# Passive arm support exoskeleton

**Who needs it and why**
- Fitters, electricians, painters and fruit growers hold their arms up for hours, and their shoulders tire first.
- They need an unpowered support, worn on the body, that carries part of each arm's weight.

**What it must do**
- Lift each upper arm with 3 kg when the arm is about level. The wearer can turn this down by hand to 2 kg or less.
- Follow the arm from 25 degrees off the trunk up to 135 degrees.
- Let the wearer choose how high it lifts an idle arm, from level to overhead.
- Let the wearer walk, bend and twist.
- Go on and off without a helper, with the support held at rest meanwhile.
- Shed its bulky parts without tools, for driving and breaks.

**Fit: one size for all**
- Hip-to-shoulder height: a range of at least 160 mm, in steps of 25 mm or less.
- Waist over work clothes: up to 1,250 mm.
- Upper arm girth: up to 400 mm.

**Limits**
- Mass: 2 kg at most.
- Outdoor use in rain, dust and sweat. The arm padding comes off for washing.
- Duty: 2,000 lifts a shift, 220 shifts a year, three years. Wear parts may be replaced.

**Volume and cost**
- 500 units a year.
- Factory cost: 450 euros a unit, with tooling spread over three years.

**Who makes it**
- We are a small maker of worn work aids with our own machining, sewing and assembly. Regular suppliers do castings, forgings, sheet metal, composites, rubber and plastic moulding, 3D printing, springs, tube work, plating and catalogue hardware.

# The design

**What 3 kg at the arm means**

1. **Load.** I put the cuff 200 mm from the shoulder hinge. 3 kg is 29.4 N, so the hinge needs 29.4 × 0.2 = 5.9 N m. The duty is 2,000 × 220 × 3 = 1.3 million strokes.

2. **Struts on free balls, not a back frame.** A rigid frame would pass 5.9 N m per arm into the belt. On a pad 68 mm high that is 87 N at the edges, and the frame would hold the trunk. Instead, a strut stands on a ball behind each hip. A ball passes no moment, so the cuff's force always points at it. The worst case is the lowest strut with the arm at 150 degrees: 3.9 N m over 60 mm, or 65 N. The price is that the wearer's arm must guide the strut.

**A hip joint that comes off**

3. **Ball and stop.** The ball is 20 mm across on an 11 mm stem of tempered 42CrMo4. The stem comes to lie along the conical mouth of a steel race at 32 degrees. I estimate that a worn belt rolls away at up to 10 N m. The stem's weakest section, at its spanner flats, has 127 mm³, so it sees 79 MPa.

4. **Release.** The race clicks past a sprung latch in a moulded socket. The latch catches a 1.5 mm shoulder, and a 2.2 mm push on its tab frees the strut.

**Storing the lift inside the strut**

5. **Steel spring, not rubber cord.** The lever draws 62 mm of line while the force rises from 93 to 261 N. A cord with that force line stretches 97 mm. Held to 35 % stretch for long life, it would be 277 mm free and 374 mm stretched, but the inner tube has 232 mm below the head's spigot. A compression spring fits: 2.7 mm wire, 20.5 mm outside, 35.5 active coils, 2.70 N/mm. A 3 mm preload washer under its foot keeps it 34.5 mm short at the top stop; with the 31.5 mm it has without the washer, the lift would peak at 2.98 kg. At its shortest it is 117.8 mm long, against 101.3 mm solid. Peak shear is 1.23 × 8 × 261 × 17.8 / (π × 2.7³) = 739 MPa. For shot-peened valve spring wire I estimate a fatigue factor of 1.35 at ten million strokes, still to be tested.

6. **Line.** An endless 1.2 mm HMPE strop runs down through the spring to a yoke under its foot. It bends over a roller of 12 mm root, ten times its own thickness. The spring's force closes inside the head, so the head's screws do not carry it. There are no other cables or hoses.

**Shaping and setting the help**

7. **Rocker.** The rear lever is cranked 33 degrees against the arm bar, so the help peaks near the level arm. At 96 degrees from the strut, 190 N × 32.1 mm = 6.10 N m.

8. **Adjust the lever, not the preload.** Halving the force at level would take 35.2 mm off the spring, but it has only 34.5 mm of preload at the top, so it would go slack. Instead, an M5 screw moves a brass slider from 41 to 19 mm behind the hinge. At the light end, 160 N × 20.1 mm = 3.22 N m, or 1.64 kg.

9. **Height limits and rest.** A flat-sided pin slides in the head to 26.5, 21 or 15.5 mm from the hinge. There it meets rocker teeth that stop the bar at 150, 120 or 90 degrees. At 15.5 mm it bears at most 6.10 / 0.0155 = 394 N on 11.3 mm², or 35 MPa. A fourth seat, at 10 mm, holds the bar down at 30 degrees while a cuff is strapped on.

**Fitting different bodies**

10. **Strut length.** A 25 mm tube slides in a 28 mm tube with ten holes 20 mm apart. A friction clamp could slip under load; a sprung button cannot. It bears 65 N on 7.9 × 1.3 mm, or 6 MPa.

11. **Bar and cuff.** The 6061 bar is 18 × 5 mm. Its worst load is the 65 N, which runs almost along it, 78 mm to its side. That bends it flatwise with 5.1 N m on about 46 mm³ at the outer screw, or about 110 MPa, against a yield of about 275. Fatigue at that countersunk hole over the 1.3 million strokes has yet to be worked out; if it governs, the bar must be thicker. The arm lies 70 mm inside the swivel bearing, which gives 4.6 N m. A 7 mm plain bush would take that as about 650 N at each end and drag, so I use a double-row ball bearing.

12. **Belt.** Each socket sits on a rolled plate on a wing that sticks to the pad by hook and loop. The wings move outward up to 30 mm as the rear buckle is let out.

**Making 500 a year to the cost aim**

- Heads and rockers: 7075, milled from plate. Left and right differ, so forging would need four dies for 500 pieces each.
- Cuff bands (7075) and hip plates (5052): laser-cut and rolled. Carbon laminate would need moulds and hand work.
- Hip sockets: PA6-GF30, the only piece that needs a mould of its own. Both sides share it, so one mould serves 1,000 a year.
- Tubes: 6061, sawn and drilled in jigs, anodised.
- Ball studs, races and pivot pins: turned from tempered bar and nickel plated against rain and sweat.
- Roller, yoke, preload washer, spring guide and guide sleeve: turned acetal.
- End plugs, lead screws, knobs, swivel pins and tab collars: turned. Cuff mounts, sliders, pull links and stop pins: milled.
- Arm bars, socket covers, latches, backing plates and selector gates: laser-cut, then bent or drilled where needed. Springs: coiled.
- Foam and most cloth: die-cut. Belt cover, lining and stiffeners: laser-cut.
- Bought: buckles, snap buttons, swivel bearings, polymer bushes, dowels, screws, webbing and tape.

**Assembly and service**

1. Sew the belt. Fit the wings, straps, plates and sockets.
2. Build each rocker with its slider, link, strop, screw and bar, then pin it in its head.
3. Thread the strop through guide and spring. Push the preload washer on to the yoke. Hold the spring short in a guarded jig and pin the strop in the yoke.
4. Slide this set into the inner tube and screw on the head. Spring and strop are renewed the same way.
5. Fit race and stud to the outer tube, join the tubes, add the cuffs and click the balls in.
6. Measure the lift at both ends of the adjuster.

**Against the brief**

- Lift of 3 kg: to be tested. The nominal peak is 6.10 N m, or 3.11 kg. Without the preload washer it would be about 1 % short, and about 3 % with a strop 1.5 mm too long. Such a strop takes 4 of the spring's 190 N, which still leaves 186 N × 32.1 mm = 5.97 N m, or 3.04 kg. Friction and the spring's own tolerance come off that, so before release the measured lift must confirm the 3 mm or ask for a thicker washer. The fatigue test must cover the final washer.
- Turned down to 2 kg or less: met, 1.64 kg.
- Swing from 25 to 135 degrees: missed at the top in the model's pose. It needs the strut between 8 degrees back and 15 forward. The range is 17 to 150 from the strut; a forward lean comes off the upper end, and a backward lean adds to the lower. With arms raised, the model's struts lean 22 and 17 degrees forward, so the bars end at 128 and 133. The top stop must move up by at least 7 degrees, and by more if the struts of small or tall wearers lean further, which I must still work out.
- Choice of upper limit: met, three settings at 90, 120 and 150 degrees from the strut.
- Walking, bending and twisting: to be tested. The strut spins freely, but tilts as little as 19 degrees toward the belt.
- On and off alone, at rest: not yet met. A parked bar can't spring up, but its strut falls to its stop on the free ball until the cuff is on, so the belt needs a clip that holds the strut up meanwhile. Tests must show that the wearer can reach the selector knob on the head's outer side with the other hand.
- Bulky parts off without tools: met, a 2.2 mm push on each latch frees strut, arm and cuff.
- Height range and steps: met, 180 mm in 20 mm steps.
- Waist and arm girth: met, 1,400 and 450 mm.
- Mass of 2 kg: to be checked with the hinge dampers. I specify 1.6 kg; the piece estimates add up to about 1.74 kg without them, so my own figure is missed by 0.14 kg until pieces are lightened.
- Outdoor use: to be tested.
- Washable arm padding: met, two screws per pad.
- Three-year duty: to be tested, above all the strop over its roller and the hinge dampers.
- Cost: not costed. Pieces, labour and the tooling's share must be added up against the 450 euros. Sheet blanks, plain tube, a single mould and catalogue hardware serve it.

A danger I do not accept:
- Nothing forces the wearer to park. A cuff let go unparked releases (93 + 261) / 2 × 0.062 = 11 J against a bare stop. That can hurt the wearer and dent a tooth. Nobody may wear the support until each hinge has a damper that slows the rising bar. Every lift turns it too, so tests before release must show that it lasts the 1.3 million strokes and doesn't hold back a working arm, and it draws on the 0.26 kg left under the mass limit. The model doesn't yet have the hinge dampers; their place at the hinge and their braking moment have to be worked out.

Weak spots still open:
- The tubes have no end stop and part when the button is held in. They need an end stop before release.
- Below about 29 degrees the strop leaves its roller and runs on the guide's rounded mouth. The duty test must include this; if either wears too fast, the roller must move or a second one be added.
- The nylon socket and thin hip plate rely on the belt giving way first, which a load test with the belt strapped on must still show. Otherwise both must be thickened.

design.py (build123d, millimetres) builds the pieces and their assembly, and ends with product, the parts list, where each made piece names the folder of its shop programs. Its other words: bodies: what moves as one, the first standing still; joins: how the copies of a body hold; flexible: thin and springy; order: each copy with the way it comes from, and how far; show: about six seconds of the product at work; stands: false if it is held, hung or bolted down; mounted: what a wall, door or bench holds; in_place: wound, tied or threaded where it sits; carries: the load of its use; yearly: how many are made in a year; spec: the ratings, loads, sizes and flows of such a product. Part 1 of 3:

FILE: design.py
"""Passive shoulder exoskeleton: a belt, two telescopic struts with a coil spring inside, two arm bars with cuffs.

+x is the wearer's front and +y the wearer's left. Copies -1 stand on the right side, copies -2 on the left.
"""
from functools import cache
from itertools import pairwise
from math import asin, atan2, ceil, copysign, cos, degrees, hypot, radians, sin, tan

from build123d import *


RIGHT, LEFT = 1, -1  # times y: toward the wearer's middle
SIDES = {RIGHT: "right", LEFT: "left"}
STRUT_POSE = {RIGHT: (2.8, 21.6, -20), LEFT: (-6.3, 17.1, 9.5)}  # sideways, forward, spin
ARM_POSE = {RIGHT: 150, LEFT: 148}
CUFF_POSE = {RIGHT: -6, LEFT: -10}
CUFF_WORN = -80
LIFT_N = 30.5  # at each cuff, at the highest setting

# Belt; layers are measured outward from the cover's face
BACK_X, BACK_R, BACK_TURN, BACK_FLAT = -94, 237, 40, 8
HIP_R, HIP_ANGLE, HIP_FLAT, SIDE_TURN = 60, 45, 44, 72
CLOTH_T, BELT_FOAM_T, OVERLAY_T, WING_T, WEB_T = 1, 6, 2, 3, 1.5
STIFFENER_T = 1
BINDING_T, BINDING_LAP, BINDING_NOSE = 0.8, 4.5, 2.5
PAD_TOP, PAD_END_TOP, PAD_END_FOOT = 70, 67, 16
OVERLAY_TOP, OVERLAY_FOOT, OVERLAY_HALF, LOBE_FOOT, LOBE_HALF, LOOP_AT = 64, 20, 77, 8, 62, -60
WAIST_W, WAIST_Z = 38, 42.5
WAIST_TAIL = 120  # each strap's free end
WING_LAP, WING_BOUND = 7, 58  # the tape along a wing's lower edge
SEAM_W, SEAM_DEPTH, SEAM_MARGIN = 0.8, 0.15, 2  # a row of stitches draws the webbing in
FOLD_SEAMS, FRONT_SEAMS = (2, 8, 11, 14), (27, 30)  # from the strap's folded end; degrees ahead of the hip plate
LADDER_AT, LADDER_BARS, LADDER_LIP, BAR_LIFT, STRAP_BAR_D = 40, (-8, 17), (-19, 5.4), 3.6, 4
BUCKLE_X, BUCKLE_Y, BUCKLE_T = 82, 18, 10
PLUG_BAR, SOCKET_BAR = 12, 8  # strap bars of a side-release buckle, from its two ends
LOCK_BAR, BUCKLE_LIP, CATCH_LIP = 7, 1.2, 0.3  # a second bar, so far behind and outside the first, pinches the tail
PLATE_T, PLATE_HALF = 1.5, 50
BACKING, SPACER_D, SPACER_L = (42, 14, 1), 7.1, 4

# Hip socket, from the ball's centre: x outward, y along the belt
BALL_D, BALL_Z, BALL_OUT, BALL_PLAY = 20, 39, 29, 0.3
SOCKET_W, SOCKET_TOP, SOCKET_FRONT, SOCKET_FOOT, SOCKET_WALL, CUP_R, CUP_FOOT = 34, 4, -5, -24, 3, 16, -13
SCOOP_R, SCOOP_Z = 9, -28
FLANGE_W, FLANGE_TOP, SOCKET_SCREW_Y, SOCKET_SCREW_Z = 42, 26, 14, 18
DRAFT = 1
COVER_Z, COVER_T, COVER_SCREW_X, COVER_SCREW_Y = 5.5, 2.5, (-22, -12.5), 13
COVER_HOLE, COVER_SINK = 3.2, 5.6  # ISO 7050 ST2.9
COVER_SCREWS = [(x, y * COVER_SCREW_Y) for x in COVER_SCREW_X for y in (-1, 1)]
HIP_TILT, RACE_D, RACE_PLAY, RACE_ROOT, RACE_BORE, RACE_THROAT = 32, 25, 0.3, 22, BALL_D + BALL_PLAY, 18.8  # the ball's race
RACE_FOOT, RACE_NOSE, RACE_KNEE, RACE_SHOULDER, RACE_SEAT = -8, 21.6, -5, 3.7, (1.6, 3.8)
RING_WIRE, RING_Z, RING_GROOVE = 1.5, -4.4, 1.6
LATCH_T, LATCH_W, LATCH_HOLE, LATCH_TRAVEL, LATCH_PLAY, LATCH_WAIST, LATCH_LEGS = 1.2, 30, (26, 25.4), 2.2, 0.3, -10.2, (-23, 9.2)
LATCH_KNEES, THUMB_W, THUMB_FOOT = (-14, 17), 14, -8
TAIL_W, TAIL_DROP, TONGUE_W, TONGUE_L, SPRING_SEAT, CUP_BACK = 6, 6, 2.6, 4, -19, -15.1  # with the strut out, the tail rests on the cup's back
BEND_RELIEF = 1
THUMB_R, THUMB_GRIP, THUMB_GRIP_Z, CUP_WASHER_T = 3, (7, 3, 1), -3.5, 1.1
HIP_RANGE = {RIGHT: {"tilt": [-21.5, 13], "lean": [-7.5, 53.5]}, LEFT: {"tilt": [-21, 21.3], "lean": [-14.2, 48.8]}}

# Strut, from the ball's centre: z along the tubes, x forward
STEM_D, STEM_BLEND, STEM_TOP, STEM_FLATS, FLATS_Z = 11, 1, 30, 10, (20, 27)
STUD_COLLAR_D, STUD_COLLAR_T = 18, 2.5  # sunk flush in the end plug
STUD_D, STUD_PITCH, STUD_THREAD, STUD_RELIEF_D, STUD_RELIEF_L = 10, 1.5, 15, 8, 2.5
OUTER_D, OUTER_WALL, OUTER_FOOT, OUTER_L = 28, 1.3, 32, 240
HOLE_D, HOLE_FIRST, HOLE_PITCH, HOLES, SETTING = 8.2, 47, 20, 10, 5
PLUG_D, PLUG_L, PLUG_SCREW_Z = 25.2, 15, 7
PLUG_BOSS_D = 15  # it enters the guide sleeve at the lowest setting
INNER_D, INNER_WALL, INNER_L, BUTTON_UP = 25, 1.5, 254, 25
BUTTON_Z = OUTER_FOOT + HOLE_FIRST + SETTING * HOLE_PITCH
INNER_FOOT = BUTTON_Z - BUTTON_UP
INNER_TOP = INNER_FOOT + INNER_L
BUTTON_D, BUTTON_SEAT, BUTTON_L, BUTTON_TRAVEL = 7.9, 10.25, 5.2, 3.2
CLIP_T, CLIP_W, CLIP_END = 0.3, 8, 8  # the button's spring
NOTCH_W, NOTCH_L, NOTCH_R = 12, 12, 3.5
SLEEVE_D, SLEEVE_RIM, SLEEVE_FIT, SLEEVE_L, SLEEVE_BORE = 25.15, 6, 21.7, 19, 16
SLEEVE_SCREW_Z, SLEEVE_GROOVE, DOWEL_HOLE = 14, (18.6, 3.4), 2.97  # the hole is reamed for a pressed 3 m6 dowel

# Head, from the top of the inner tube
HEAD_R, HEAD_BEND, HEAD_W, SPIGOT_D, SPIGOT_L = 48, 45, 23, 21.8, 22
PIVOT_X, PIVOT_Z = HEAD_R * (1 - cos(radians(HEAD_BEND))), HEAD_R * sin(radians(HEAD_BEND))
FORK_W, FORK_FLOOR, PASSAGE_W = 14.2, 2, 7.4
PASSAGE_X = 4.2  # the passage's front end clears the rope with the arm hanging
HEAD_SCREWS = ((-14, -5.5), (18, -11), (155, -18))  # degrees forward of the inner side, height
SPIGOT_TAP, SPIGOT_DRILL = 5.5, 8.5
ROLLER_X, ROLLER_Z, ROLLER_D, ROLLER_W, ROLLER_ROOT, GROOVE_W = -3.2, -15, 14, 7, 12, 5
PIVOT_D, PIN_PLAY, PIN_HEAD_T, PIN_TAP, PIN_DRILL = 6, 0.06, 1.5, 8.5, 11
PIVOT_HEAD_D, PIVOT_KEY = 10, 3
BUSH_D, BUSH_L, BUSH_FLANGE = 8, 4, 1

# Spring set: the rope runs down through a compression spring to the yoke under it, and draws that up toward the head
LIFT_SPRING = {"wire": 2.7, "outer": 20.5, "active_coils": 35.5, "free_length": 214.5, "fitted_length": 180}  # fitted: at the top stop
WIRE_MODULUS = 81500  # MPa in shear
MANDREL_D, MANDREL_BORE, MANDREL_L, MANDREL_TAPER, MANDREL_FLANGE_T, MANDREL_MOUTH = 14.4, 8.5, 105, (0.5, 3), 3, 3
YOKE_D, YOKE_BORE, YOKE_L, YOKE_PILOT, YOKE_PIN_D, YOKE_PIN_L, YOKE_PIN_HOLE = 21.5, 10, 12, 10, 6, 20, 5.9
PRELOAD_WASHER = (MANDREL_D - 0.05, 21, 3)  # bore, outside, thickness; it lies on the yoke, under the spring's foot
ROPE_D, ROPE_Y, ROPE_THROAT = 1.2, 0.7, 12  # the two strands are whipped together so far above the yoke's pin
SPRING_TOP = INNER_TOP - SPIGOT_L - MANDREL_FLANGE_T
SPRING_FOOT = SPRING_TOP - LIFT_SPRING["fitted_length"]
YOKE_SEAT = SPRING_FOOT - PRELOAD_WASHER[2]
YOKE_Z = YOKE_SEAT - YOKE_L / 2

# Rocker, from the pivot: the lever points to -x
OPENING, LOWEST, CRANK = 150, 17, 33  # of the bar from the strut; between bar and lever
LEVER_TILT = OPENING - 90 - CRANK
ROCKER_W, LEVER_L, LEVER_TOP, LEVER_FOOT, NOSE_L, NOSE_H = 12, 51, 7.5, -8.5, 40, 21.4
GUIDE_D, GUIDE_END, SLOT_END, SLOT_W, SLOT_FLOOR, ROPE_FLOOR, ROPE_RELIEF = 9, -7, -15, 6.2, -2, -5, 8
CHANNEL_W, CHANNEL_FROM, CHANNEL_FLOOR = 3.6, -12, -0.3  # the rope's way through the hub, between the bushes
RAMP_X, RAMP_L, RAMP_ANGLE, RAMP_R = 16.5, 12, 15, 10  # the channel's floor curves away from the rope, round the bar's seat
WEB_FROM, WEB_KNEE = -47, (-43, -10.5)  # the web under the lever, which covers the ends of the link's pin at all but the lightest settings
SADDLE_R, EDGE_R = 25, {-1: 2, 1: 1}  # between lever and nose; the upper edge's outer and inner side
WINDOW, WINDOW_W = (-42, -20), 3
KEEPER_X, KEEPER_Z = -48, -5.2
ARM_MAX, ARM_MIN, LEAD = 41, 19, 0.8  # about 3.1 to 1.6 kgf at the cuff, greatest near the level arm
SLIDER_D, SLIDER_L, FIN_L, FIN_W, LINK_PIN_Z, CLEVIS_W, CLEVIS_TOP = 8.9, 16, 8, 6, -11, 3.2, -4.6
LINK_L, LINK_W, LINK_TIP, LINK_T = 12, 10, 3.6, 3
LINK_GROOVE_W, LINK_GROOVE, LINK_PIN_D, LINK_PIN_HOLE, LINK_BUSH_D = 1.4, 1.25, 4, 3.98, 5.5
JOURNAL_D, JOURNAL_L, KEEPER_GROOVE, KNOB_SEAT_D, THRUST_T = 8.8, 6, (6.8, 3.3), 6, 1.5
KNOB_D, KNOB_L, CAP_D, CAP_L, CAP_RIM, CAP_THREAD = 13, 8, 12, 6.5, 1.5, 5

# Angle selector: a stop pin that slides along a line from the pivot
STOPS = {150: 26.5, 120: 21, 90: 15.5}  # upper limit: the pin's distance from the pivot
PARK, PARK_AT = 30, 10  # a fourth place holds the bar down while the cuff is put on or taken off
HUB_FOOT, PARK_TOOTH_X, PARK_TOOTH_BACK = -10.5, 6.8, 24  # the hub's lower edge backs its tooth; that edge's end, and where it runs out along the nose
PARK_POCKET, PARK_R = (5.8, 7), 1.6  # how near the pivot and how far ahead of the pin its pocket ends
STOP_W, STOP_L, STOP_R, STOP_NOSE, STOP_NOSE_R, STOP_TIP, STOP_PLAY, STOP_TAP = 6, 10, 1.5, 5, 0.4, 3.3, 0.1, 5  # flat-sided, so that it bears on faces and can't turn
SELECTOR_ANGLE = 57  # below the rearward direction
TOOTH_TIP, TOOTH_ROOT, TOOTH_R = 2.6, 5.4, 2.6  # the stop faces, outward and inward from the pin's middle
GULLET_ROOT, GULLET_R = 3.9, 1.6  # the middle gullet is shallow, and leaves a back to the lowest limit's tooth
TRACK_W, TRACK_DEPTH, TRACK_SPAN = 7, 2.9, (105, 168)
GATE_T, GATE_W, GATE_L, GATE_EYE, GATE_SEAT, GATE_SCREW = 1.5, 10, 39, 15, 6, 35
PULL_D, PULL_L, PULL_FLOOR, PULL_BORE, PULL_SPRING_BORE, PULL_SPRING_L, PULL_TRAVEL, PULL_STEM = 10, 10, 1, 7.3, 5.7, 5.5, 2, 4

# Arm bar, from the pivot
BAR_W, BAR_T, BAR_PLAY, BAR_SCREWS, BAR_L = 18, 5, 0.3, (18, 33), 200
TOE_AT, TOE_IN, TOE_R = 55, 4, 20
BAR_Y = (ROCKER_W - BAR_T) / 2
MOUNT_W, MOUNT_T, MOUNT_EAR = 26, 10, 12.5
MOUNT_LIP, LIP_BORE, LIP_RELIEF, MOUNT_POCKET = 1.5, 14, (16.5, 0.4), (24, 18, 8)
SWIVEL_D, BEARING_D, BEARING_L, BEARING_PRESS, WAVE_GAP, WAVE_D = 10, 19, 7, 0.02, 0.5, 18  # bearing 3800
SWIVEL_HEAD_D, SWIVEL_HEAD_T, SWIVEL_FLATS, SWIVEL_PLAY, EYE_PLAY, SWIVEL_CAP_T = 13, 1, 8, 0.01, 0.25, 1.2
SWIVEL_SPACER = MOUNT_LIP + WAVE_GAP
SWIVEL_L = BEARING_L + SWIVEL_SPACER + BAR_T - 0.5

# Cuff, from the arm's axis
CUFF_R, CUFF_TURN, CUFF_SKEW, CUFF_FOAM_T = 56.5, 200, 9, 5
CUFF_EDGE = ((20, 30, 24), (60, 61, 16), (99, 68, 13), (99, -22, 35), (64, -79, 50))  # half the pad laid flat, with corner radii
BAND_W, BAND_T, BAND_Z, BAND_Y, BAND_END, BAND_FROM, BAND_KNEE = 40, 2, -12, 64, 34, 150, 18
SWIVEL_X, BAND_SCREW_X, PAD_SCREW_ANGLE = -18, -8, 11
NUT_D, NUT_L, NUT_FLANGE = 5, 2.2, (10, 0.8)  # the pad's T-nuts
ARM_WEB_W, ARM_WEB_Z, CATCH_BAR, CATCH_ANGLE, CATCH_T = 20, 15, (34, -57), 90, 8
ARM_TAIL_TO, ARM_LOOP_AT, LOOP_W = 200, 185, 10  # degrees round the pad; the tail lets the strap out to an arm of 450 girth
TAB_X, TAB_L, TAB_TAIL, TAB_W, TAB_T, TAB_HEM, COLLAR_D, COLLAR_L = 25, 52, 15, 17, 2, 6, 6, 1.7

FOOT = (Align.CENTER, Align.CENTER, Align.MIN)
HUNG = (Align.CENTER, Align.CENTER, Align.MAX)


def polar(r, angle):
    return r * cos(radians(angle)), r * sin(radians(angle))


def turned(x, y, angle):
    return polar(hypot(x, y), degrees(atan2(y, x)) + angle)


def outline(corners, plane=Plane.XY):
    """A sketch of corners (x, y) or (x, y, radius)."""
    area = sum(a[0] * b[1] - a[1] * b[0] for a, b in pairwise([*corners, corners[0]]))
    with BuildSketch(plane) as sketch:
        Polygon(*[c[:2] for c in (corners if area > 0 else corners[::-1])], align=None)
        for x, y, *radius in corners:
            if radius:
                fillet(sketch.vertices().sort_by_distance((x, y, 0))[0], radius[0])
    return sketch.sketch


def drafted(corners, z0, z1):
    """A prism of that outline at z0 which narrows toward z1 by the mould's draft."""
    wide = outline(corners, Plane.XY.offset(z0)).face()
    narrow = Face(wide.outer_wire().offset_2d(-abs(z1 - z0) * tan(radians(DRAFT)), Kind.INTERSECTION))
    with BuildPart() as prism:
        loft([wide, Pos(0, 0, z1 - z0) * narrow], ruled=True)
    return prism.part


def both_ways(half):
    """Corners of an outline that is symmetric about x = 0."""
    return [*half, *[(-x, *rest) for x, *rest in half[::-1]]]


def both_sides(half):
    """Corners of an outline that is symmetric about y = 0."""
    return [*half, *[(x, -y, *rest) for x, y, *rest in half[::-1]]]


def facing(at, way):
    return Plane(origin=at, z_dir=way).location


class Way:
    """The middle line of an upright band, seen from above: legs (length, degrees turned left) from a start."""

    def __init__(self, start, legs):
        self.start, self.legs, self.length = start, legs, sum(length for length, _ in legs)

    @classmethod
    def centred(cls, middle, legs):
        return cls(middle * cls(Location(), legs).mid(0).inverse(), legs)

    @classmethod
    def taut(cls, *wheels):
        """Drawn tight round wheels (x, y, radius); a negative radius turns right, and the ends have none."""
        legs, headings = [], []
        for (x0, y0, r0), (x1, y1, r1) in pairwise(wheels):
            span = hypot(x1 - x0, y1 - y0)
            slant = asin((r0 - r1) / span)
            headings.append(degrees(atan2(y1 - y0, x1 - x0) + slant))
            if r0:
                turn = (headings[-1] - headings[-2]) % (360 if r0 > 0 else -360)
                legs.append(arc(r0, turn))
            legs.append((span * cos(slant), 0))
        return cls(Pos(*wheels[0][:2]) * Rot(0, 0, headings[0]), legs)

    def at(self, s):
        """The place s along it: x ahead, -y outward. It runs straight on past its ends."""
        x = y = heading = 0
        for length, turn in self.legs:
            step = min(max(s, 0), length)
            bend = turn * step / length
            dx, dy = polar(2 * length / radians(turn) * sin(radians(bend / 2)) if turn else step, heading + bend / 2)
            x, y, heading, s = x + dx, y + dy, heading + bend, s - step
        dx, dy = polar(s, heading)
        return self.start * Location((x + dx, y + dy, 0), heading)

    def mid(self, s):
        return self.at(self.length / 2 + s)

    def beside(self, out):
        return Way(self.start * Pos(0, -out), [(length + out * radians(turn), turn) for length, turn in self.legs])

    def part(self, a, b):
        """The stretch from a to b along it."""
        legs, s = [], 0
        for length, turn in self.legs:
            share = min(b, s + length) - max(a, s)
            if share > 0:
                legs.append((share, turn * share / length))
            s += length
        return Way(self.at(a), legs)

    def strip(self, t, past=0):
        """The band's section, t thick."""
        stations = [0]
        for length, _ in self.legs:
            stations.append(stations[-1] + length)
        spans = [[a, b, turn] for (a, b), (_, turn) in zip(pairwise(stations), self.legs)]
        if past:
            spans = [[-past, 0, 0], *spans, [self.length, self.length + past, 0]]
        point = lambda s, y: (self.at(s) * Pos(0, y)).position
        with BuildSketch() as sketch:
            with BuildLine():
                for y in (-t / 2, t / 2):
                    for a, b, turn in spans:
                        ThreePointArc(point(a, y), point((a + b) / 2, y), point(b, y)) if turn else Line(point(a, y), point(b, y))
                for s in (-past, self.length + past):
                    Line(point(s, -t / 2), point(s, t / 2))
            make_face()
        return sketch.sketch


def arc(radius, turn):
    return radius * radians(turn), turn


def wrapped(blank, way, t):
    """A flat blank, t thick, bent along a way; its x counts from the way's middle."""
    face, knives = blank.face(), []
    for wire in face.wires():
        blades = []
        for edge in wire.edges():
            count = ceil(edge.length / 4) + 3
            flat = [edge @ (k / count) for k in range(count + 1)]
            rails = [Edge.make_spline([(way.mid(p.X) * Pos(0, y, p.Y)).position for p in flat], parameters=list(range(count + 1))) for y in (-t, t)]
            blades.append(Face.make_surface_from_curves(*rails))
        knives.append(Shell(blades))
    box = face.bounding_box()
    with BuildPart() as band:
        extrude(Pos(0, 0, box.min.Y - 1) * way.strip(t, past=1), box.size.Y + 2, dir=(0, 0, 1))
    solid = band.solid()
    for knife in knives:
        solid = max(solid.split(knife, keep=Keep.ALL), key=lambda s: s.volume)
    return solid


def bound_edge(blank, way, t):
    """Tape folded round the edge of a pad that is t thick; its ends meet in a seam."""
    rim, sections = blank.face().outer_wire(), []
    count, half, skin = ceil(rim.length / 6), t / 2, t / 2 + BINDING_T
    fold = outline(both_sides([(0, half), (BINDING_LAP, half), (BINDING_LAP, skin), (-BINDING_NOSE, skin, skin - 0.6)])).face()
    for k in range(count + 1):
        s = (0.25 + (rim.length - 0.5) * k / count) / rim.length
        p, ahead = rim @ s, rim % s
        sections.append(way.mid(p.X) * Plane((0, 0, p.Y), x_dir=(-ahead.Y, 0, ahead.X), z_dir=(ahead.X, 0, ahead.Y)).location * fold)
    with BuildPart() as tape:
        loft(sections)
    return tape.part


# ---------------------------------------------------------------- belt

HIP_LEGS = [(BACK_FLAT, 0), arc(HIP_R, HIP_ANGLE - BACK_TURN / 2), (HIP_FLAT, 0), arc(HIP_R, SIDE_TURN), (BELT_FOAM_T, 0)]
BELT = Way.centred(Pos(BACK_X, 0) * Rot(0, 0, -90), [*HIP_LEGS[::-1], arc(BACK_R, BACK_TURN), *HIP_LEGS])
PAD_T = 2 * CLOTH_T + STIFFENER_T + BELT_FOAM_T
PLATE_OUT = WING_T + WEB_T + PLATE_T
BELT_LAYERS = {  # middle of the layer, thickness
    "cover": (-CLOTH_T / 2, CLOTH_T),
    "stiffener": (-CLOTH_T - STIFFENER_T / 2, STIFFENER_T),
    "foam": (-PAD_T + CLOTH_T + BELT_FOAM_T / 2, BELT_FOAM_T),
    "lining": (-PAD_T + CLOTH_T / 2, CLOTH_T),
    "binding": (-PAD_T / 2, PAD_T),
}


def hip_station(way):
    """How far the hip plate's middle lies from the middle of the back."""
    return way.length / 2 - sum(length for length, _ in way.legs[:2]) - HIP_FLAT / 2


def belt_layer(name):
    """Blank, way and thickness of one layer of the belt's pad."""
    out, t = BELT_LAYERS[name]
    way = BELT.beside(out)
    hip, end = hip_station(way), way.length / 2
    return outline(both_ways([(hip + 28, BINDING_NOSE, 60), (hip + 60, PAD_END_FOOT, 40), (end, PAD_END_FOOT, 18), (end, PAD_END_TOP, 18), (hip + 50, PAD_TOP, 100)])), way, t


def overlay_layer():
    """The patch under the ladder lock."""
    radius, tip = BACK_R + OVERLAY_T / 2, 4
    way = Way.centred(BELT.mid(0) * Pos(0, -OVERLAY_T / 2), [(tip, 0), arc(radius, degrees(2 * (OVERLAY_HALF - tip) / radius)), (tip, 0)])
    return outline(both_ways([(OVERLAY_HALF, OVERLAY_FOOT + 2, 3), (OVERLAY_HALF, OVERLAY_TOP, 3)])), way, OVERLAY_T


def wing_layer(side):
    """A wing carries strap, plate and socket. Its back is hook cloth and the pad's cover loop cloth: it is peeled off and set up to 30 further out as the ladder lock is let out."""
    way = BELT.beside(WING_T / 2)
    hip = way.length / 2 + side * hip_station(way)
    with BuildSketch() as blank:
        add(outline(both_ways([(22, LOBE_FOOT, 30), (LOBE_HALF, OVERLAY_FOOT + 2, 3), (LOBE_HALF, OVERLAY_TOP, 3)])))
        with Locations([(x * SOCKET_SCREW_Y, BALL_Z + SOCKET_SCREW_Z) for x in (-1, 1)]):
            Circle(SPACER_D / 2 + 0.1, mode=Mode.SUBTRACT)
    return blank.sketch, way.part(hip - LOBE_HALF, hip + LOBE_HALF), WING_T


def make_belt_cover():
    return wrapped(*belt_layer("cover"))


def make_belt_stiffener():
    return wrapped(*belt_layer("stiffener"))


def make_belt_foam():
    return wrapped(*belt_layer("foam"))


def make_belt_lining():
    return wrapped(*belt_layer("lining"))


def make_belt_overlay():
    return wrapped(*overlay_layer())


def make_hip_wing(side):
    return wrapped(*wing_layer(side))


def make_wing_binding(side):
    """Tape over the wing's lower edge; it runs out under the strap. Its lap on the hook side is left off."""
    blank, way, t = wing_layer(side)
    foot = Wire([edge for edge in blank.face().outer_wire().edges() if edge.center().Y < OVERLAY_FOOT])
    face, count, sections = t / 2 + BINDING_T, 30, []
    fold = outline([(0, -t / 2), (0, t / 2), (WING_LAP, t / 2), (WING_LAP, face), (-BINDING_T, face, 1.4), (-BINDING_T, -t / 2)]).face()
    for k in range(count + 1):
        s = 0.5 + (2 * k / count - 1) * WING_BOUND / foot.length
        p, ahead = foot @ s, (foot % s) * copysign(1, (foot % s).X)
        sections.append(way.mid(p.X) * Plane((0, 0, p.Y), x_dir=(-ahead.Y, 0, ahead.X), z_dir=(ahead.X, 0, ahead.Y)).location * fold)
    with BuildPart() as tape:
        loft(sections)
        split(bisect_by=Plane.XY.offset(WAIST_Z - WAIST_W / 2), keep=Keep.BOTTOM)
    return tape.part


def make_belt_binding():
    return bound_edge(*belt_layer("binding"))


HIPS = {side: BELT.mid(side * hip_station(BELT)) for side in SIDES}
LADDER = BELT.mid(LADDER_AT) * Pos(0, -WING_T, WAIST_Z)
WEB_OUT, WEB_STEP, WEB_FOLD = WING_T + WEB_T / 2, WEB_T + 0.2, (STRAP_BAR_D + WEB_T) / 2


def wheel(place, radius=0):
    return place.position.X, place.position.Y, radius


def round_hip(side, angle, out):
    """A place on the belt's side, so many degrees ahead of the hip plate."""
    return HIPS[side] * Pos(side * HIP_FLAT / 2, HIP_R) * Rot(0, 0, side * angle) * Pos(0, -HIP_R - out)


def buckle_length(web):
    return round(web * 2 / 3 + 15)


def waist_way(side):
    """From the ladder lock round the hip to the buckle; the tail, which lets the belt out to 1400, lies folded back."""
    back = lambda out, sense: (BACK_X + BACK_R, 0, sense * (BACK_R + out))
    hip = lambda ahead, out, sense: wheel(HIPS[side] * Pos(ahead * side * HIP_FLAT / 2, HIP_R), sense * (HIP_R + out))
    second, third = WEB_OUT + WEB_STEP, WEB_OUT + 2 * WEB_STEP
    if side == RIGHT:  # sewn round the ladder lock's end bar
        start = [wheel(BELT.mid(LADDER_AT + 47) * Pos(0, -second)), wheel(LADDER * Pos(LADDER_BARS[1], -BAR_LIFT), -WEB_FOLD)]
        bar_y = BUCKLE_Y - buckle_length(WAIST_W) - SOCKET_BAR
    else:  # round its middle bar and back under the tongue
        start = [wheel(BELT.mid(-70) * Pos(-8, -second)), back(second, 1), wheel(LADDER * Pos(LADDER_LIP[0], -LADDER_LIP[1]), -WEB_FOLD), wheel(LADDER * Pos(LADDER_BARS[0], -BAR_LIFT), WEB_FOLD)]
        bar_y = BUCKLE_Y + PLUG_BAR
    pinch = (BUCKLE_X + BUCKLE_LIP, bar_y - side * LOCK_BAR, side * WEB_FOLD)
    tail = [pinch, hip(1, second, -side), wheel(round_hip(side, 62, second + WEB_FOLD + 0.05), side * WEB_FOLD), hip(1, third, side), wheel(round_hip(side, 108, third) * Pos(side * WAIST_TAIL, 0))]
    return Way.taut(*start, back(WEB_OUT, side), hip(-1, WEB_OUT, side), hip(1, WEB_OUT, side), (BUCKLE_X, bar_y, -side * WEB_FOLD), *tail)


def strap_notches():
    """Hot-cut and sealed, from the strap's middle line; they clear the socket's spacers, which the wing carries."""
    with BuildSketch() as notches:
        for x in (-SOCKET_SCREW_Y, SOCKET_SCREW_Y):
            SlotCenterPoint((x, WAIST_W / 2), (x, BALL_Z + SOCKET_SCREW_Z - WAIST_Z), SPACER_D + 0.4)
    return notches.sketch


def make_waist_strap(side):
    with BuildPart() as strap:
        extrude(waist_way(side).strip(WEB_T), WAIST_W / 2, both=True)
        extrude(HIPS[side] * (Plane.XZ.offset(WEB_OUT) * strap_notches()), WEB_T, both=True, mode=Mode.SUBTRACT)
        seams = [round_hip(side, angle, WING_T + WEB_T) for angle in FRONT_SEAMS]
        if side == RIGHT:
            seams += [waist_way(side).at(s) * Pos(0, WEB_T / 2) for s in FOLD_SEAMS]
        with Locations(seams):
            Box(SEAM_W, 2 * SEAM_DEPTH, WAIST_W - 2 * SEAM_MARGIN, mode=Mode.SUBTRACT)
    return strap.part


def make_ladder_lock():
    """For 38 mm webbing; it lies on y = 0 and its tongue points to -x."""
    lip_x, lip_y = LADDER_LIP
    with BuildPart() as lock:
        for z in (-WAIST_W / 2 - 3.5, WAIST_W / 2 + 0.5):
            extrude(outline([(-23, 0, 2), (21, 0, 2), (21, -7.5, 3), (0, -9, 60), (-23, -7.5, 2)], Plane.XY.offset(z)), 3)
        with Locations(*[(x, -BAR_LIFT) for x in LADDER_BARS], (lip_x, -lip_y)):
            Cylinder(STRAP_BAR_D / 2, WAIST_W + 2)
        with Locations((5, -6.5)):
            Box(9, 3, WAIST_W + 2)
        with BuildSketch(Plane.XZ.offset(lip_y - 1)):
            with Locations((lip_x, 0)):
                Ellipse(26, WAIST_W / 2 + 1)
                Rectangle(30, 2 * WAIST_W, align=(Align.MAX, Align.CENTER), mode=Mode.INTERSECT)
        extrude(amount=2.6)
    return lock.part


def strap_frame(web, t, root, bar, lip=None):
    """Two rails from x = root, and the round bar between them; an adjustable half has a locking bar too."""
    bars = [(bar, 0)] if lip is None else [(bar, 0), (bar + copysign(LOCK_BAR, bar), -lip)]
    end = bars[-1][0]
    with BuildPart() as frame:
        for z in (-web / 2 - 4, web / 2 + 0.5):
            with BuildSketch(Plane.XY.offset(z)):
                with Locations(((root + end) / 2, 0)):
                    Rectangle(abs(end - root), t)
                with Locations((end, 0)):
                    Circle(t / 2)
            extrude(amount=3.5)
        with Locations(bars):
            Cylinder(STRAP_BAR_D / 2, web + 2)
    return frame.part


def make_buckle_socket(web, t, lip=None):
    """The hollow half of a side-release buckle; its mouth is at x = 0."""
    length = buckle_length(web)
    with BuildPart() as socket:
        Box(length, t, web + 8, align=(Align.MAX, Align.CENTER, Align.CENTER))
        fillet(socket.edges().filter_by(Axis.X), 2)
        Box(length - 8, t - 3, web + 4, align=(Align.MAX, Align.CENTER, Align.CENTER), mode=Mode.SUBTRACT)
        with Locations([facing((14 - length, 0, z * (web / 2 + 6)), (0, 1, 0)) for z in (-1, 1)]):
            Cylinder(6.5, t, mode=Mode.SUBTRACT)
        add(strap_frame(web, t - 2, -length, -length - SOCKET_BAR, lip))
    return socket.part


def make_buckle_plug(web, t, lip):
    barb = 14 - buckle_length(web)
    with BuildPart() as plug:
        Box(4, t, web + 8, align=(Align.MIN, Align.CENTER, Align.CENTER))
        add(strap_frame(web, t, 4, PLUG_BAR, lip))
        Box(-barb, t - 3.4, 4, align=(Align.MAX, Align.CENTER, Align.CENTER))
        for z in (-1, 1):
            prong = [(0, -1), (0, 1.7), (barb + 4, 1.7), (barb + 4, 4), (barb - 1, 4), (barb - 5, 0.5), (barb - 5, -1)]
            extrude(outline([(x, z * (web / 2 + up)) for x, up in prong], Plane.XZ), t / 2 - 1.7, both=True)
    return plug.part


def make_strap_keeper(layers):
    """An elastic loop round so many layers of webbing."""
    t = (layers - 1) * WEB_STEP + WEB_T
    with BuildPart() as keeper:
        with BuildSketch(Plane.YZ):
            RectangleRounded(t + 2, WAIST_W + 2, 1.5)
            Rectangle(t, WAIST_W, mode=Mode.SUBTRACT)
        extrude(amount=6, both=True)
    return keeper.part


def hip_plate_layer():
    radius, tip = HIP_R + PLATE_OUT - PLATE_T / 2, 2
    wing = arc(radius, degrees((PLATE_HALF - HIP_FLAT / 2 - tip) / radius))
    with BuildSketch() as blank:
        add(outline(both_ways([(18, SOCKET_FOOT - 1, 6), (PLATE_HALF, -10, 4), (PLATE_HALF, 21, 3), (FLANGE_W / 2, 21, 2), (FLANGE_W / 2, FLANGE_TOP, 3)])))
        with Locations((-SOCKET_SCREW_Y, SOCKET_SCREW_Z), (SOCKET_SCREW_Y, SOCKET_SCREW_Z)):
            Circle(2.25, mode=Mode.SUBTRACT)
    return blank.sketch, Way.centred(Location(), [(tip, 0), wing, (HIP_FLAT, 0), wing, (tip, 0)]), PLATE_T


def make_hip_plate():
    return wrapped(*hip_plate_layer())


def make_backing_plate():
    """It lies outside the pad and is drawn into the wing's back, until its two clinched spacers seat on the hip plate."""
    with BuildPart() as plate:
        with BuildSketch():
            RectangleRounded(*BACKING[:2], 4)
        extrude(amount=BACKING[2])
        with GridLocations(2 * SOCKET_SCREW_Y, 0, 2, 1):
            Hole(SPACER_D / 2)
    return plate.part


# ---------------------------------------------------------------- hip socket

def socket_scoop(radius):
    return facing((0, 0, SCOOP_Z), (1, 0, 0)) * Cylinder(radius, 3 * BALL_OUT, mode=Mode.PRIVATE)


@cache
def socket_body():
    """Block and cup below the parting, solid."""
    with BuildPart() as body:
        add(drafted(both_sides([(-BALL_OUT - 2, SOCKET_W / 2), (SOCKET_FRONT, SOCKET_W / 2, 5)]), SOCKET_TOP, SOCKET_FOOT - 1))
        side = [(-BALL_OUT, SOCKET_TOP), (-BALL_OUT, SOCKET_FOOT), (-23, SOCKET_FOOT, 8), (0, -10), (0, SOCKET_TOP)]
        extrude(outline(side, Plane.XZ), SOCKET_W, both=True, mode=Mode.INTERSECT)
        add(socket_scoop(SCOOP_R), mode=Mode.SUBTRACT)
        lean = (SOCKET_TOP - CUP_FOOT) * tan(radians(DRAFT))
        revolve(outline([(0, SOCKET_TOP), (CUP_R, SOCKET_TOP), (CUP_R - lean, CUP_FOOT, 10), (0, CUP_FOOT)], Plane.XZ), Axis.Z)
    return body.part


def socket_pocket():
    """Corners of the coring, round the four screw bosses."""
    (rear, front), boss, wide = COVER_SCREW_X, LATCH_LEGS[1] + LATCH_PLAY, SOCKET_W / 2 - SOCKET_WALL
    return both_sides([(SOCKET_WALL - BALL_OUT, boss, 1), (rear + 3, boss, 2), (rear + 3, wide, 1), (front - 3, wide, 1), (front - 3, boss, 1), (-11, boss, 1), (CUP_BACK, 3.5, 5)])


@cache
def socket_bend_reliefs():
    """Chamfers on the cup's front and back edge, which clear the inner radii of the latch's bends."""
    with BuildPart() as reliefs:
        for edge, out in ((CUP_R, BEND_RELIEF), (CUP_BACK, -BEND_RELIEF)):
            extrude(outline([(edge - out, SOCKET_TOP), (edge + out, SOCKET_TOP), (edge + out, SOCKET_TOP - 2 * BEND_RELIEF)], Plane.XZ), THUMB_W / 2, both=True)
        add(socket_body(), mode=Mode.INTERSECT)
    return reliefs.part


@cache
def socket_hollow():
    """The race's bore, the ball's seat, coring and screw pilots, all open at the top."""
    bore = (RACE_D + RACE_PLAY) / 2
    with BuildPart() as hollow:
        add(drafted(socket_pocket(), SOCKET_TOP, SOCKET_FOOT))
        floor = [(-BALL_OUT, SOCKET_TOP), (-BALL_OUT, SOCKET_FOOT + SOCKET_WALL), (-23.8, SOCKET_FOOT + SOCKET_WALL, 5), (0, -6.5), (0, SOCKET_TOP)]
        extrude(outline(floor, Plane.XZ), SOCKET_W, both=True, mode=Mode.INTERSECT)
        add(socket_scoop(SCOOP_R + SOCKET_WALL), mode=Mode.SUBTRACT)
        revolve(outline([(0, SOCKET_TOP), (bore + 0.05, SOCKET_TOP), (bore - 0.05, RACE_KNEE), ((RACE_NOSE + RACE_PLAY) / 2, RACE_FOOT), (0, RACE_FOOT)], Plane.XZ), Axis.Z)
        Sphere((BALL_D + BALL_PLAY) / 2, -90, 0, align=HUNG)
        with Locations([(x, y, COVER_Z) for x, y in COVER_SCREWS]):
            Cone(1.08, 1.2, 12, align=HUNG)
        add(socket_bend_reliefs())
    return hollow.part


@cache
def socket_rails():
    """They carry the cover, and guide the latch between them."""
    back, guide, nose = SOCKET_WALL - BALL_OUT - 1, LATCH_LEGS[1] + LATCH_PLAY, LATCH_WAIST - LATCH_TRAVEL - 0.4
    with BuildPart() as rails:
        extrude(outline(both_sides([(back, SOCKET_W / 2), (SOCKET_FRONT, SOCKET_W / 2, 5)]), Plane.XY.offset(SOCKET_TOP)), COVER_Z - SOCKET_TOP)
        extrude(outline(both_sides([(back, guide), (nose, guide), (0, guide - nose)])), COVER_Z, mode=Mode.SUBTRACT)
        extrude(outline(socket_pocket()), COVER_Z, mode=Mode.SUBTRACT)
    return rails.part


@cache
def socket_flange():
    lean = (FLANGE_TOP - SOCKET_TOP) * tan(radians(DRAFT))
    with BuildPart() as flange:
        extrude(outline(both_ways([(FLANGE_W / 2, SOCKET_TOP), (FLANGE_W / 2 - lean, FLANGE_TOP, 5)]), Plane.YZ.offset(-BALL_OUT)), 2 * SOCKET_WALL)
        face = SOCKET_WALL - BALL_OUT
        extrude(outline([(-BALL_OUT, SOCKET_TOP), (face, SOCKET_TOP), (face - lean * 0.6, FLANGE_TOP), (-BALL_OUT, FLANGE_TOP)], Plane.XZ), FLANGE_W, both=True, mode=Mode.INTERSECT)
    return flange.part


@cache
def socket_back_coring():
    """Pockets that thin the screw bosses from behind."""
    with BuildPart() as pockets:
        with BuildSketch(Plane.YZ.offset(-BALL_OUT)):
            with Locations((-13, -9.5), (13, -9.5)):
                RectangleRounded(3, 22, 1)
        extrude(amount=7.7, taper=DRAFT)
        extrude(outline([(-25.5, SOCKET_TOP), (-25.5, -8.5), (-20, -9), (-20, SOCKET_TOP)], Plane.XZ), SOCKET_W, both=True, mode=Mode.SUBTRACT)
    return pockets.part


@cache
def socket_foot_coring():
    """Pockets that thin the cup's root and the front bosses from below."""
    with BuildPart() as pockets:
        add(drafted(both_sides([(-12, 3.5, 0.8), (-9, 7.5, 0.8), (-7.4, 7.5, 0.8)]), SOCKET_FOOT, RACE_FOOT - SOCKET_WALL))
        for y in (-1, 1):
            add(drafted([(x, y * across, 1.2) for x, across in ((-13.5, 11.5), (-8, 10.5), (-8.5, 14.3), (-13.5, 14.5))], SOCKET_FOOT, -8.5))
        add(socket_body(), mode=Mode.INTERSECT)
    return pockets.part


def make_socket():
    with BuildPart() as socket:
        add(socket_body())
        add(socket_flange())
        add(socket_rails())
        add([socket_hollow(), socket_back_coring(), socket_foot_coring()], mode=Mode.SUBTRACT)
        with Locations([facing((-BALL_OUT, y, SOCKET_SCREW_Z), (1, 0, 0)) for y in (-SOCKET_SCREW_Y, SOCKET_SCREW_Y)]):
            Hole(2.25)
    return socket.part


def cover_blank():
    with BuildSketch() as blank:
        add(outline(both_sides([(SOCKET_WALL - BALL_OUT + 0.3, SOCKET_W / 2, 1), (SOCKET_FRONT - 3, SOCKET_W / 2, 5), (SOCKET_FRONT, CUP_R, 3), (CUP_R, CUP_R, CUP_R - 0.2)])))
        Circle((RACE_D + RACE_PLAY) / 2, mode=Mode.SUBTRACT)
    return blank.sketch


def make_socket_cover():
    """It keeps the latch down and steadies the race's upper land."""
    with BuildPart() as cover:
        extrude(cover_blank(), COVER_T)
        with Locations([(x, y, COVER_T) for x, y in COVER_SCREWS]):
            CounterSinkHole(COVER_HOLE / 2, COVER_SINK / 2, counter_sink_angle=90)
    return cover.part


def latch_plate():
    """The flat of the one-touch latch between its folds: tail, guide legs, eye, root of the push tab."""
    (tail, nose), (leg_x, leg_y), relief = LATCH_KNEES, LATCH_LEGS, TAIL_W / 2 + 1.5
    with BuildSketch() as plate:
        add(outline(both_sides([(tail, TAIL_W / 2), (tail + 0.8, TAIL_W / 2, 0.5), (tail + 0.8, relief, 0.5), (leg_x, relief, 1), (leg_x, leg_y, 1), (LATCH_WAIST, leg_y, 1),
                                (LATCH_WAIST + LATCH_W / 2 - leg_y, LATCH_W / 2, 4), (9.5, LATCH_W / 2, 8), (nose - 1, THUMB_W / 2, 1), (nose, THUMB_W / 2)])))
        with Locations(((LATCH_HOLE[0] - RACE_ROOT) / 2, 0)):  # its rear edge lies over the race's flat shoulder; neither ball nor stem touches it
            SlotOverall(*LATCH_HOLE, mode=Mode.SUBTRACT)
    return plate.sketch

def make_socket_latch():
    """The race's cone pushes it aside on the way in, and a finger on its tab frees it; the tail carries the spring on a tongue."""
    t, (tail, nose) = LATCH_T, LATCH_KNEES
    with BuildPart() as latch:
        extrude(latch_plate(), t)
        revolve(latch.faces().sort_by(Axis.X)[-1], Axis((nose, 0, -t), (0, 1, 0)), 90)
        extrude(latch.faces().sort_by(Axis.Z)[0], SOCKET_TOP - t - THUMB_FOOT, dir=(0, 0, -1))
        fillet(latch.edges().group_by(Axis.Z)[0].filter_by(Axis.X), THUMB_R)
        with BuildSketch(Plane.YZ.offset(nose)):
            with Locations((0, THUMB_GRIP_Z - SOCKET_TOP)):
                RectangleRounded(*THUMB_GRIP)
        extrude(amount=3 * t, mode=Mode.SUBTRACT)
        legs = [arc(1.5 * t, 90), (TAIL_DROP - 3 * t, 0), arc(-1.5 * t, -90), (tail - 3 * t - SPRING_SEAT, 0)]
        extrude(Plane.XZ * Way(Location((tail, t / 2, 0), 180), legs).strip(t), TAIL_W / 2, both=True)
        with Locations((SPRING_SEAT - TONGUE_L / 2, 0, t / 2 - TAIL_DROP)):
            Box(TONGUE_L, TONGUE_W, t)
    return latch.part


# ---------------------------------------------------------------- turned pieces: half sections (radius, z)

def pin_section(d, length, head_d, head_t=PIN_HEAD_T):
    r, head = d / 2, head_d / 2
    return [(0, -head_t), (head - 0.5, -head_t), (head, 0.5 - head_t), (head, 0), (r, 0), (r, length - 0.3), (r - 0.3, length), (0, length)]


def ring_section(d, bore, length, edge):
    return [(bore / 2, 0), (d / 2 - edge, 0), (d / 2, edge), (d / 2, length - edge), (d / 2 - edge, length), (bore / 2, length)]


def revolved(section):
    with BuildPart() as piece:
        revolve(outline(section, Plane.XZ), Axis.Z)
    return piece.part


NECK_ANGLE = degrees(asin((STEM_D / 2 + STEM_BLEND) / (BALL_D / 2 + STEM_BLEND)))
NECK_Z = (BALL_D / 2 + STEM_BLEND) * cos(radians(NECK_ANGLE))
STUD_SEAT = STEM_TOP + STUD_COLLAR_T
STUD_START = STUD_SEAT + STUD_RELIEF_L
STUD_END = STUD_START + STUD_THREAD
STUD_SECTION = [(STUD_COLLAR_D / 2, STEM_TOP), (STUD_COLLAR_D / 2, STUD_SEAT), (STUD_RELIEF_D / 2, STUD_SEAT), (STUD_RELIEF_D / 2, STUD_START), (STUD_D / 2, STUD_START), (STUD_D / 2, STUD_END - 1), (STUD_D / 2 - 1, STUD_END)]


def make_ball_stud():
    """The stem runs into the ball at its full diameter. The collar seats in the plug, and takes the bending off the thread."""
    with BuildPart() as stud:
        with BuildSketch(Plane.XZ):
            with BuildLine():
                ball = CenterArc((0, 0), BALL_D / 2, -90, 180 - NECK_ANGLE)
                stem = Line((STEM_D / 2, NECK_Z), (STEM_D / 2, STEM_TOP - STEM_BLEND))
                TangentArc(ball @ 1, stem @ 0, tangent=ball % 1)
                blend = TangentArc(stem @ 1, (STEM_D / 2 + STEM_BLEND, STEM_TOP), tangent=stem % 1)
                Polyline(blend @ 1, *STUD_SECTION, (0, STUD_END), (0, -BALL_D / 2))  # M10 with its relief
            make_face()
        revolve(axis=Axis.Z)
        with Locations([(0, y * (STEM_FLATS / 2 + 2), FLATS_Z[0]) for y in (-1, 1)]):
            Box(STEM_D, 4, FLATS_Z[1] - FLATS_Z[0], align=FOOT, mode=Mode.SUBTRACT)
    return stud.part


RACE_TOP, MOUTH_R, MOUTH_SLOPE = COVER_Z + COVER_T, STEM_D / 2 / cos(radians(HIP_TILT)), tan(radians(HIP_TILT))
RACE_OUTSIDE = [(RACE_NOSE / 2, RACE_FOOT), (RACE_D / 2, RACE_KNEE), (RACE_D / 2, RACE_SHOULDER), (RACE_ROOT / 2, RACE_SHOULDER), (RACE_ROOT / 2, COVER_Z), (RACE_D / 2, COVER_Z), (RACE_D / 2, RACE_TOP)]
RACE_MOUTH = [(MOUTH_R + MOUTH_SLOPE * RACE_TOP, RACE_TOP), (RACE_THROAT / 2, (RACE_THROAT / 2 - MOUTH_R) / MOUTH_SLOPE)]
RACE_INSIDE = [(RACE_THROAT / 2, RACE_SEAT[1]), (RACE_BORE / 2, RACE_SEAT[0]), (RACE_BORE / 2, RACE_FOOT)]


def make_ball_race():
    """It stays on the ball, and is what the latch holds. The stem comes to lie along its conical mouth, which is the tilt stop."""
    with BuildPart() as race:
        revolve(outline([*RACE_OUTSIDE, *RACE_MOUTH, *RACE_INSIDE], Plane.XZ), Axis.Z)
        with Locations((0, 0, RING_Z)):
            Cylinder((BALL_D + RING_WIRE) / 2, RING_GROOVE, mode=Mode.SUBTRACT)  # wire ring DIN 73130, 20 x 1.5
    return race.part


def make_ball_ring():
    with BuildPart() as ring:
        with BuildSketch(Plane.XZ):
            with Locations((BALL_D / 2, 0)):
                Circle(RING_WIRE / 2)
        revolve(axis=Axis.Z, revolution_arc=315)
    return ring.part


PLUG_RIM, PLUG_SEAT, PLUG_TOP = OUTER_FOOT - STEM_TOP, STUD_SEAT - OUTER_FOOT, STUD_END - OUTER_FOOT
PLUG_RECESS = [(STUD_D / 2, PLUG_SEAT), (STUD_COLLAR_D / 2 + 0.25, PLUG_SEAT), (STUD_COLLAR_D / 2 + 0.25, -PLUG_RIM)]
PLUG_SECTION = [(OUTER_D / 2 - 1, -PLUG_RIM), (OUTER_D / 2, 1 - PLUG_RIM), (OUTER_D / 2, 0), (PLUG_D / 2, 0), (PLUG_D / 2, PLUG_L - 1), (PLUG_D / 2 - 1, PLUG_L),
                (PLUG_BOSS_D / 2, PLUG_L), (PLUG_BOSS_D / 2, PLUG_TOP - 0.5), (PLUG_BOSS_D / 2 - 0.5, PLUG_TOP)]
PLUG_TAP, PLUG_DRILL = 5.5, 6.5


def make_end_plug():
    with BuildPart() as plug:
        revolve(outline([*PLUG_RECESS, *PLUG_SECTION, (STUD_D / 2, PLUG_TOP)], Plane.XZ), Axis.Z)  # M10 through
        with Locations(facing((PLUG_D / 2, 0, PLUG_SCREW_Z), (1, 0, 0))):
            CounterBoreHole(1.25, 1.5, PLUG_TAP, PLUG_DRILL)  # M3
    return plug.part


def make_outer_tube():
    with BuildPart() as tube:
        Cylinder(OUTER_D / 2, OUTER_L, align=FOOT)
        Hole(OUTER_D / 2 - OUTER_WALL)
        with Locations([facing((0, 0, HOLE_FIRST + k * HOLE_PITCH), (-1, 0, 0)) for k in range(HOLES)]):
            Cylinder(HOLE_D / 2, OUTER_D, align=FOOT, mode=Mode.SUBTRACT)
        with Locations(facing((0, 0, PLUG_SCREW_Z), (1, 0, 0))):
            Cylinder(1.7, OUTER_D, align=FOOT, mode=Mode.SUBTRACT)
    return tube.part


def head_screw_way(angle):
    return Vector(*polar(1, 90 - angle))


def make_inner_tube(side):
    with BuildPart() as tube:
        Cylinder(INNER_D / 2, INNER_L, align=FOOT)
        Hole(INNER_D / 2 - INNER_WALL)
        with Locations(facing((0, 0, BUTTON_UP), (-1, 0, 0))):
            Cylinder(HOLE_D / 2, INNER_D, align=FOOT, mode=Mode.SUBTRACT)
        with Locations(facing((0, 0, SLEEVE_SCREW_Z), (1, 0, 0))):
            Cylinder(1.5, INNER_D, align=FOOT, mode=Mode.SUBTRACT)  # M3
        with Locations([facing((0, 0, INNER_L + z), head_screw_way(angle)) for angle, z in HEAD_SCREWS]):
            Cylinder(1.7, INNER_D, align=FOOT, mode=Mode.SUBTRACT)
        with BuildSketch(Plane.YZ):  # the rope's notch
            with Locations((0, INNER_L)):
                RectangleRounded(NOTCH_W, 2 * NOTCH_L, NOTCH_R)
        extrude(amount=-INNER_D, mode=Mode.SUBTRACT)
        if side == LEFT:
            mirror(about=Plane.XZ, mode=Mode.REPLACE)
    return tube.part


SLEEVE_SECTION = [(SLEEVE_BORE / 2, -SLEEVE_RIM), (SLEEVE_D / 2 - 0.8, -SLEEVE_RIM), (SLEEVE_D / 2, 0.8 - SLEEVE_RIM), (SLEEVE_D / 2, 0), (SLEEVE_FIT / 2, 0), (SLEEVE_FIT / 2, SLEEVE_L - 1), (SLEEVE_FIT / 2 - 0.5, SLEEVE_L), (SLEEVE_BORE / 2, SLEEVE_L)]


def make_guide_sleeve():
    """It guides the inner tube's foot; a set screw in its groove keeps it."""
    with BuildPart() as sleeve:
        revolve(outline(SLEEVE_SECTION, Plane.XZ), Axis.Z)
        with BuildSketch(Plane.XY.offset(SLEEVE_SCREW_Z)):
            Circle(SLEEVE_D / 2)
            Circle(SLEEVE_GROOVE[0] / 2, mode=Mode.SUBTRACT)
        extrude(amount=SLEEVE_GROOVE[1] / 2, both=True, mode=Mode.SUBTRACT)
    return sleeve.part


def mandrel_section(length, bore):
    """A tube inside the lift spring, from the spring's seat at z = 0; the coils ride on to it over a taper."""
    r, (less, lead) = MANDREL_D / 2, MANDREL_TAPER
    return [(r, 0), (r, length - lead), (r - less, length), (bore / 2, length)]


SPRING_GUIDE_SECTION = [(MANDREL_BORE / 2, -MANDREL_FLANGE_T, MANDREL_MOUTH), (SLEEVE_FIT / 2, -MANDREL_FLANGE_T),
                        (SLEEVE_FIT / 2, -0.5), (SLEEVE_FIT / 2 - 0.5, 0), *mandrel_section(MANDREL_L, MANDREL_BORE)]


def make_spring_guide():
    """Its flange seats the spring under the head's spigot, and its greased tube keeps the coils off the bore. Its rounded mouth leads the rope when the hanging arm lifts that off the roller."""
    return revolved(SPRING_GUIDE_SECTION)


YOKE_SECTION = [*[(r, z - YOKE_L) for r, z in ring_section(YOKE_D, YOKE_BORE, YOKE_L, 0.5)[:-1]], *mandrel_section(YOKE_PILOT, YOKE_BORE)]


def make_cord_yoke():
    """It slides in the tube's bore, carries the spring's foot, and grips the pin that the rope lies round."""
    with BuildPart() as yoke:
        revolve(outline(YOKE_SECTION, Plane.XZ), Axis.Z)
        with Locations(facing((0, 0, -YOKE_L / 2), (1, 0, 0))):
            Hole(YOKE_PIN_HOLE / 2)
    return yoke.part


def make_guide_roller():
    with BuildPart() as roller:
        Cylinder(ROLLER_D / 2, ROLLER_W)
        Cylinder(ROLLER_D, GROOVE_W, mode=Mode.SUBTRACT)
        Cylinder(ROLLER_ROOT / 2, GROOVE_W)
        Hole(1.55)
    return roller.part


def make_lock_button():
    with BuildPart() as button:
        Cylinder(BUTTON_D / 2, BUTTON_L, align=FOOT)
        fillet(button.edges().sort_by(Axis.Z)[-1], 1.8)
    return button.part


def make_button_spring():
    """The open band of a snap button. It lies round the tube's bore."""
    with BuildPart() as spring:
        with BuildSketch():
            Circle(INNER_D / 2 - INNER_WALL)
            split(bisect_by=Plane.YZ.offset(-BUTTON_SEAT))
            offset(amount=-CLIP_T, mode=Mode.SUBTRACT)
            split(bisect_by=Plane.YZ.offset(CLIP_END), keep=Keep.BOTTOM)
        extrude(amount=CLIP_W / 2, both=True)
    return spring.part


# ---------------------------------------------------------------- head and selector

SELECTOR_MID, SELECTOR_TRAVEL = (STOPS[OPENING] + PARK_AT) / 2, STOPS[OPENING] - PARK_AT
STOP_SLOT = (SELECTOR_TRAVEL + STOP_L + 0.4, STOP_W + STOP_PLAY, STOP_R)


def on_selector(r):
    """(x, z) in the head, r from the pivot along the selector's line."""
    x, z = polar(r, 180 + SELECTOR_ANGLE)
    return PIVOT_X + x, PIVOT_Z + z


def make_head(side):
    with BuildPart() as head:
        with BuildSketch():
            Circle(INNER_D / 2)
        revolve(axis=Axis((HEAD_R, 0, 0), (0, 1, 0)), revolution_arc=HEAD_BEND)
        with Locations(Pos(PIVOT_X, 0, PIVOT_Z) * Rot(0, HEAD_BEND, 0)):
            Sphere(INNER_D / 2, 0, 90, align=FOOT)
        Box(100, HEAD_W, 100, mode=Mode.INTERSECT)
        Cylinder(SPIGOT_D / 2, SPIGOT_L, align=HUNG)
        chamfer(head.edges().sort_by(Axis.Z)[0], 0.5)
        with Locations((0, 0, FORK_FLOOR)):  # the fork; its floor stops the hanging arm
            Box(100, FORK_W, 100, align=FOOT, mode=Mode.SUBTRACT)
        with BuildSketch():  # the rope's passage
            SlotCenterPoint((-INNER_D, 0), (PASSAGE_X, 0), PASSAGE_W)
        extrude(amount=2 * SPIGOT_L, both=True, mode=Mode.SUBTRACT)
        with Locations(facing((PIVOT_X, 0, PIVOT_Z), (0, 1, 0))):
            Hole(PIVOT_D / 2)
        with Locations(facing((ROLLER_X, 0, ROLLER_Z), (0, 1, 0))):
            Hole(DOWEL_HOLE / 2)
        with BuildSketch(Plane.XZ):
            with Locations(on_selector(SELECTOR_MID)):
                RectangleRounded(*STOP_SLOT, rotation=SELECTOR_ANGLE)
            with Locations(on_selector(GATE_SCREW)):
                Circle(1.5)  # M3
        extrude(amount=HEAD_W, mode=Mode.SUBTRACT)
        with Locations([facing(head_screw_way(angle) * (SPIGOT_D / 2) + Vector(0, 0, z), head_screw_way(angle)) for angle, z in HEAD_SCREWS]):
            CounterBoreHole(1.25, 1.5, SPIGOT_TAP, SPIGOT_DRILL)  # M3
        if side == LEFT:
            mirror(about=Plane.XZ, mode=Mode.REPLACE)
    return head.part


PIVOT_SECTION = pin_section(PIVOT_D - PIN_PLAY, HEAD_W, PIVOT_HEAD_D)


def make_pivot_pin():
    with BuildPart() as pin:
        revolve(outline(PIVOT_SECTION, Plane.XZ), Axis.Z)
        with Locations((0, 0, HEAD_W)):
            CounterBoreHole(1.65, 2, PIN_TAP, PIN_DRILL)  # M4
        with BuildSketch(Plane.XY.offset(-PIN_HEAD_T)):  # a key holds it while its screw is tightened
            RegularPolygon(PIVOT_KEY / 2, 6, major_radius=False)
        extrude(amount=PIVOT_KEY, mode=Mode.SUBTRACT)
        with Locations(facing((0, 0, -PIN_HEAD_T), (0, 0, -1))):
            Hole(PIVOT_KEY / 2, PIVOT_KEY + 1)
    return pin.part


def make_selector_gate():
    """Four seats for the knob's nose, joined by a slit for its screw."""
    with BuildPart() as gate:
        with BuildSketch() as plan:
            Circle(GATE_EYE / 2)
            SlotCenterPoint(((GATE_L - GATE_W / 2) / 2, 0), (0, 0), GATE_W)
            fillet(plan.vertices().filter_by(lambda v: 0 < v.X < GATE_EYE / 2 and abs(v.Y) > 1), 3)
            Circle(2.15, mode=Mode.SUBTRACT)
            with Locations((GATE_SCREW, 0)):
                Circle(1.7, mode=Mode.SUBTRACT)
            with Locations([(r, 0) for r in (*STOPS.values(), PARK_AT)]):
                Circle(GATE_SEAT / 2, mode=Mode.SUBTRACT)
            with Locations((SELECTOR_MID, 0)):
                Rectangle(SELECTOR_TRAVEL, PULL_STEM + 0.4, mode=Mode.SUBTRACT)
        extrude(amount=GATE_T)
    return gate.part


def make_stop_pin():
    """z counts outward from the middle of the fork. The knob's spring draws it against the gate, which keeps it in the slot."""
    with BuildPart() as pin:
        with BuildSketch(Plane.XY.offset(HEAD_W / 2)):
            RectangleRounded(STOP_L, STOP_W, STOP_R)
        extrude(amount=(FORK_W - HEAD_W) / 2)
        with BuildSketch(Plane.XY.offset(STOP_TIP)):
            RectangleRounded(STOP_NOSE, STOP_W, STOP_NOSE_R)
        extrude(amount=FORK_W / 2 - STOP_TIP)
        with Locations((0, 0, HEAD_W / 2)):
            CounterBoreHole(1.25, 1.5, STOP_TAP)  # M3
    return pin.part


PULL_NOSE, PULL_STEP = GATE_T - 0.2, PULL_FLOOR + PULL_SPRING_L - PULL_TRAVEL  # the step stops under the screw's head
PULL_SECTION = [(PULL_STEM / 2 + 0.05, -PULL_NOSE), (GATE_SEAT / 2 - 0.15, -PULL_NOSE), (GATE_SEAT / 2 - 0.15, 0), (PULL_D / 2, 0), (PULL_D / 2, 1.5), (PULL_D / 2 - 0.5, 3), (PULL_D / 2 - 0.5, 5.5), (PULL_D / 2, 7),
                (PULL_D / 2, PULL_L - 0.5), (PULL_D / 2 - 0.5, PULL_L), (PULL_BORE / 2, PULL_L), (PULL_BORE / 2, PULL_STEP), (PULL_SPRING_BORE / 2, PULL_STEP), (PULL_SPRING_BORE / 2, PULL_FLOOR), (PULL_STEM / 2 + 0.05, PULL_FLOOR)]


def make_selector_knob():
    return revolved(PULL_SECTION)


# ---------------------------------------------------------------- rocker, adjuster and bar

def stop_face(limit, r, ahead=-STOP_W / 2):
    """A point of the rocker's face that meets the stop pin at that limit, r from the pivot."""
    return turned(r, ahead, 180 + SELECTOR_ANGLE - LEVER_TILT + OPENING - limit)
